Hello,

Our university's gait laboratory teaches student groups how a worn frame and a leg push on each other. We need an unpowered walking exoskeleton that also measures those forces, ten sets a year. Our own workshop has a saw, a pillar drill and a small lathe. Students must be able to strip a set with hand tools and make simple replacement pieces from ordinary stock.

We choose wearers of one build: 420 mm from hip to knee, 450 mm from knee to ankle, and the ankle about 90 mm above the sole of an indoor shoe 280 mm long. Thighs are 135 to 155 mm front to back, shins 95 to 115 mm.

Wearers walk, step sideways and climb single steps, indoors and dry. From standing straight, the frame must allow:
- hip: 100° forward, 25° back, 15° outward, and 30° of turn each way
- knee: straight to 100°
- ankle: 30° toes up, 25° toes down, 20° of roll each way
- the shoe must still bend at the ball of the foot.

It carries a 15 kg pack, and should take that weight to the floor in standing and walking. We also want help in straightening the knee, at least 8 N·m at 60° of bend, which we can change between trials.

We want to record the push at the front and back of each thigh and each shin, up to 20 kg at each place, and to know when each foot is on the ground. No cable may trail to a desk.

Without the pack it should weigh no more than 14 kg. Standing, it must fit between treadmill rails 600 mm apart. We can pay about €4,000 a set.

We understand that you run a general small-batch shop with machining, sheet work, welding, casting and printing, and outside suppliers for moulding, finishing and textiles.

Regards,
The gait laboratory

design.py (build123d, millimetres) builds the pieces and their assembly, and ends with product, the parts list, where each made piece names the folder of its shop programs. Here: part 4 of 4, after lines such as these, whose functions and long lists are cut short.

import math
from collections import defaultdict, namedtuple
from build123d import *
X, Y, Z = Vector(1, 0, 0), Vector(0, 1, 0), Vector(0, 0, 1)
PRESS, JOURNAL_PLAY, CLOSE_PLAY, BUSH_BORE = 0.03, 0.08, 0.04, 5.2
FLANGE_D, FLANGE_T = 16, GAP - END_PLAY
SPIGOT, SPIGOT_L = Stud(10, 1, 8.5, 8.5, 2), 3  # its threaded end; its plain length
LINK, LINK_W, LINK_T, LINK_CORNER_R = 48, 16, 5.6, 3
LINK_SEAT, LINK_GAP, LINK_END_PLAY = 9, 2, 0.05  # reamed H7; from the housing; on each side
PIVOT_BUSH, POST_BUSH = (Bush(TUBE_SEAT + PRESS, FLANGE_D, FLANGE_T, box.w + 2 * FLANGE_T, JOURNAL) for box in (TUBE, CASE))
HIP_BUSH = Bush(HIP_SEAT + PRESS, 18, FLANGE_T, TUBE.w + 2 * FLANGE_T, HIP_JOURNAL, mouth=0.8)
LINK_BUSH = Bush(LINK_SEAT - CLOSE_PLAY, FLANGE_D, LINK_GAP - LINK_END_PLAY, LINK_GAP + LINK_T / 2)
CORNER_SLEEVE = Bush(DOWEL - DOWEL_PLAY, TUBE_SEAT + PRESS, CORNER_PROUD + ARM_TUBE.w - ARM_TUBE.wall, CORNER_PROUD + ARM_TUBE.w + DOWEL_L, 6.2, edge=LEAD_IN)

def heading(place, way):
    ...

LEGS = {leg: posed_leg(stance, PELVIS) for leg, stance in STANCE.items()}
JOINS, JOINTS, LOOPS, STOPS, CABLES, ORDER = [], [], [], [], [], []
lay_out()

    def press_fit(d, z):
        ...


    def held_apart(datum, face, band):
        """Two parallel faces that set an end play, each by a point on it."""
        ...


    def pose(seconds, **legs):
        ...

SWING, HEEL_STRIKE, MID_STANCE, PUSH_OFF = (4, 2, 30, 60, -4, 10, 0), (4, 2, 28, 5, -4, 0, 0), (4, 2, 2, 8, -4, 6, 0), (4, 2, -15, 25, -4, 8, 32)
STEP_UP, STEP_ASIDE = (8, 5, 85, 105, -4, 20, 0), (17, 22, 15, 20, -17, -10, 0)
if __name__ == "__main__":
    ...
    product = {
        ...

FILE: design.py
        "tolerances": {  # what is pressed in is turned to r7 or s7, and so is tight in any H7 seat
            **{name: press_fit(size.journal, size.length / 2) for name, size in (("Pivot bush", PIVOT_BUSH), ("Post bush", POST_BUSH), ("Hip bush", HIP_BUSH))},
            **{name: press_fit(SPIGOT.d + PRESS, -SPIGOT_L / 2) for name in ("Rotation pin", "Flexion pin")},
            "Corner sleeve": press_fit(CORNER_SLEEVE.flange_d, CORNER_SLEEVE.flange_t / 2),
            "Link bush": held_apart([(BUSH_BORE + LINK_SEAT) / 4, 0, LINK_BUSH.length], [(LINK_SEAT + FLANGE_D) / 4, 0, LINK_BUSH.flange_t], 0.02),
            "Knee link": held_apart([LINK / 2, 0, 0], [LINK / 2, 0, LINK_T], 0.01),
            "together": [["Rear angle", "Lateral tube"], ["Rear angle", "Side arm"]],
        },
        "order": ORDER,
        "drives": [],  # the wearer moves every axis
        "stands": False,
        "show": [
            pose(0.6, left=SWING, right=MID_STANCE),
            pose(0.5, left=HEEL_STRIKE, right=PUSH_OFF),
            pose(0.7, left=MID_STANCE, right=SWING),
            pose(0.5, left=PUSH_OFF, right=HEEL_STRIKE),
            pose(1.2, left=STEP_UP, right=MID_STANCE),
            pose(1, left=STEP_ASIDE, right=MID_STANCE),
            pose(1.2, left=MID_STANCE, right=STEP_ASIDE),
        ],
        "spec": {
            "grams": 13000,
            "loads": [
                {"on": "Pack plate-1", "newtons": 150, "way": [0, 0, -1]},  # a pack of 15 kg
                {"on": "Thigh pad-1", "newtons": 196, "way": list(heading(LEGS["left"]["thigh"], Y))},  # a load cell's full scale
                {"joint": "left hip flexion", "newton_metres": 53},  # the same on the cuff where it is worn
            ],
        },
    }
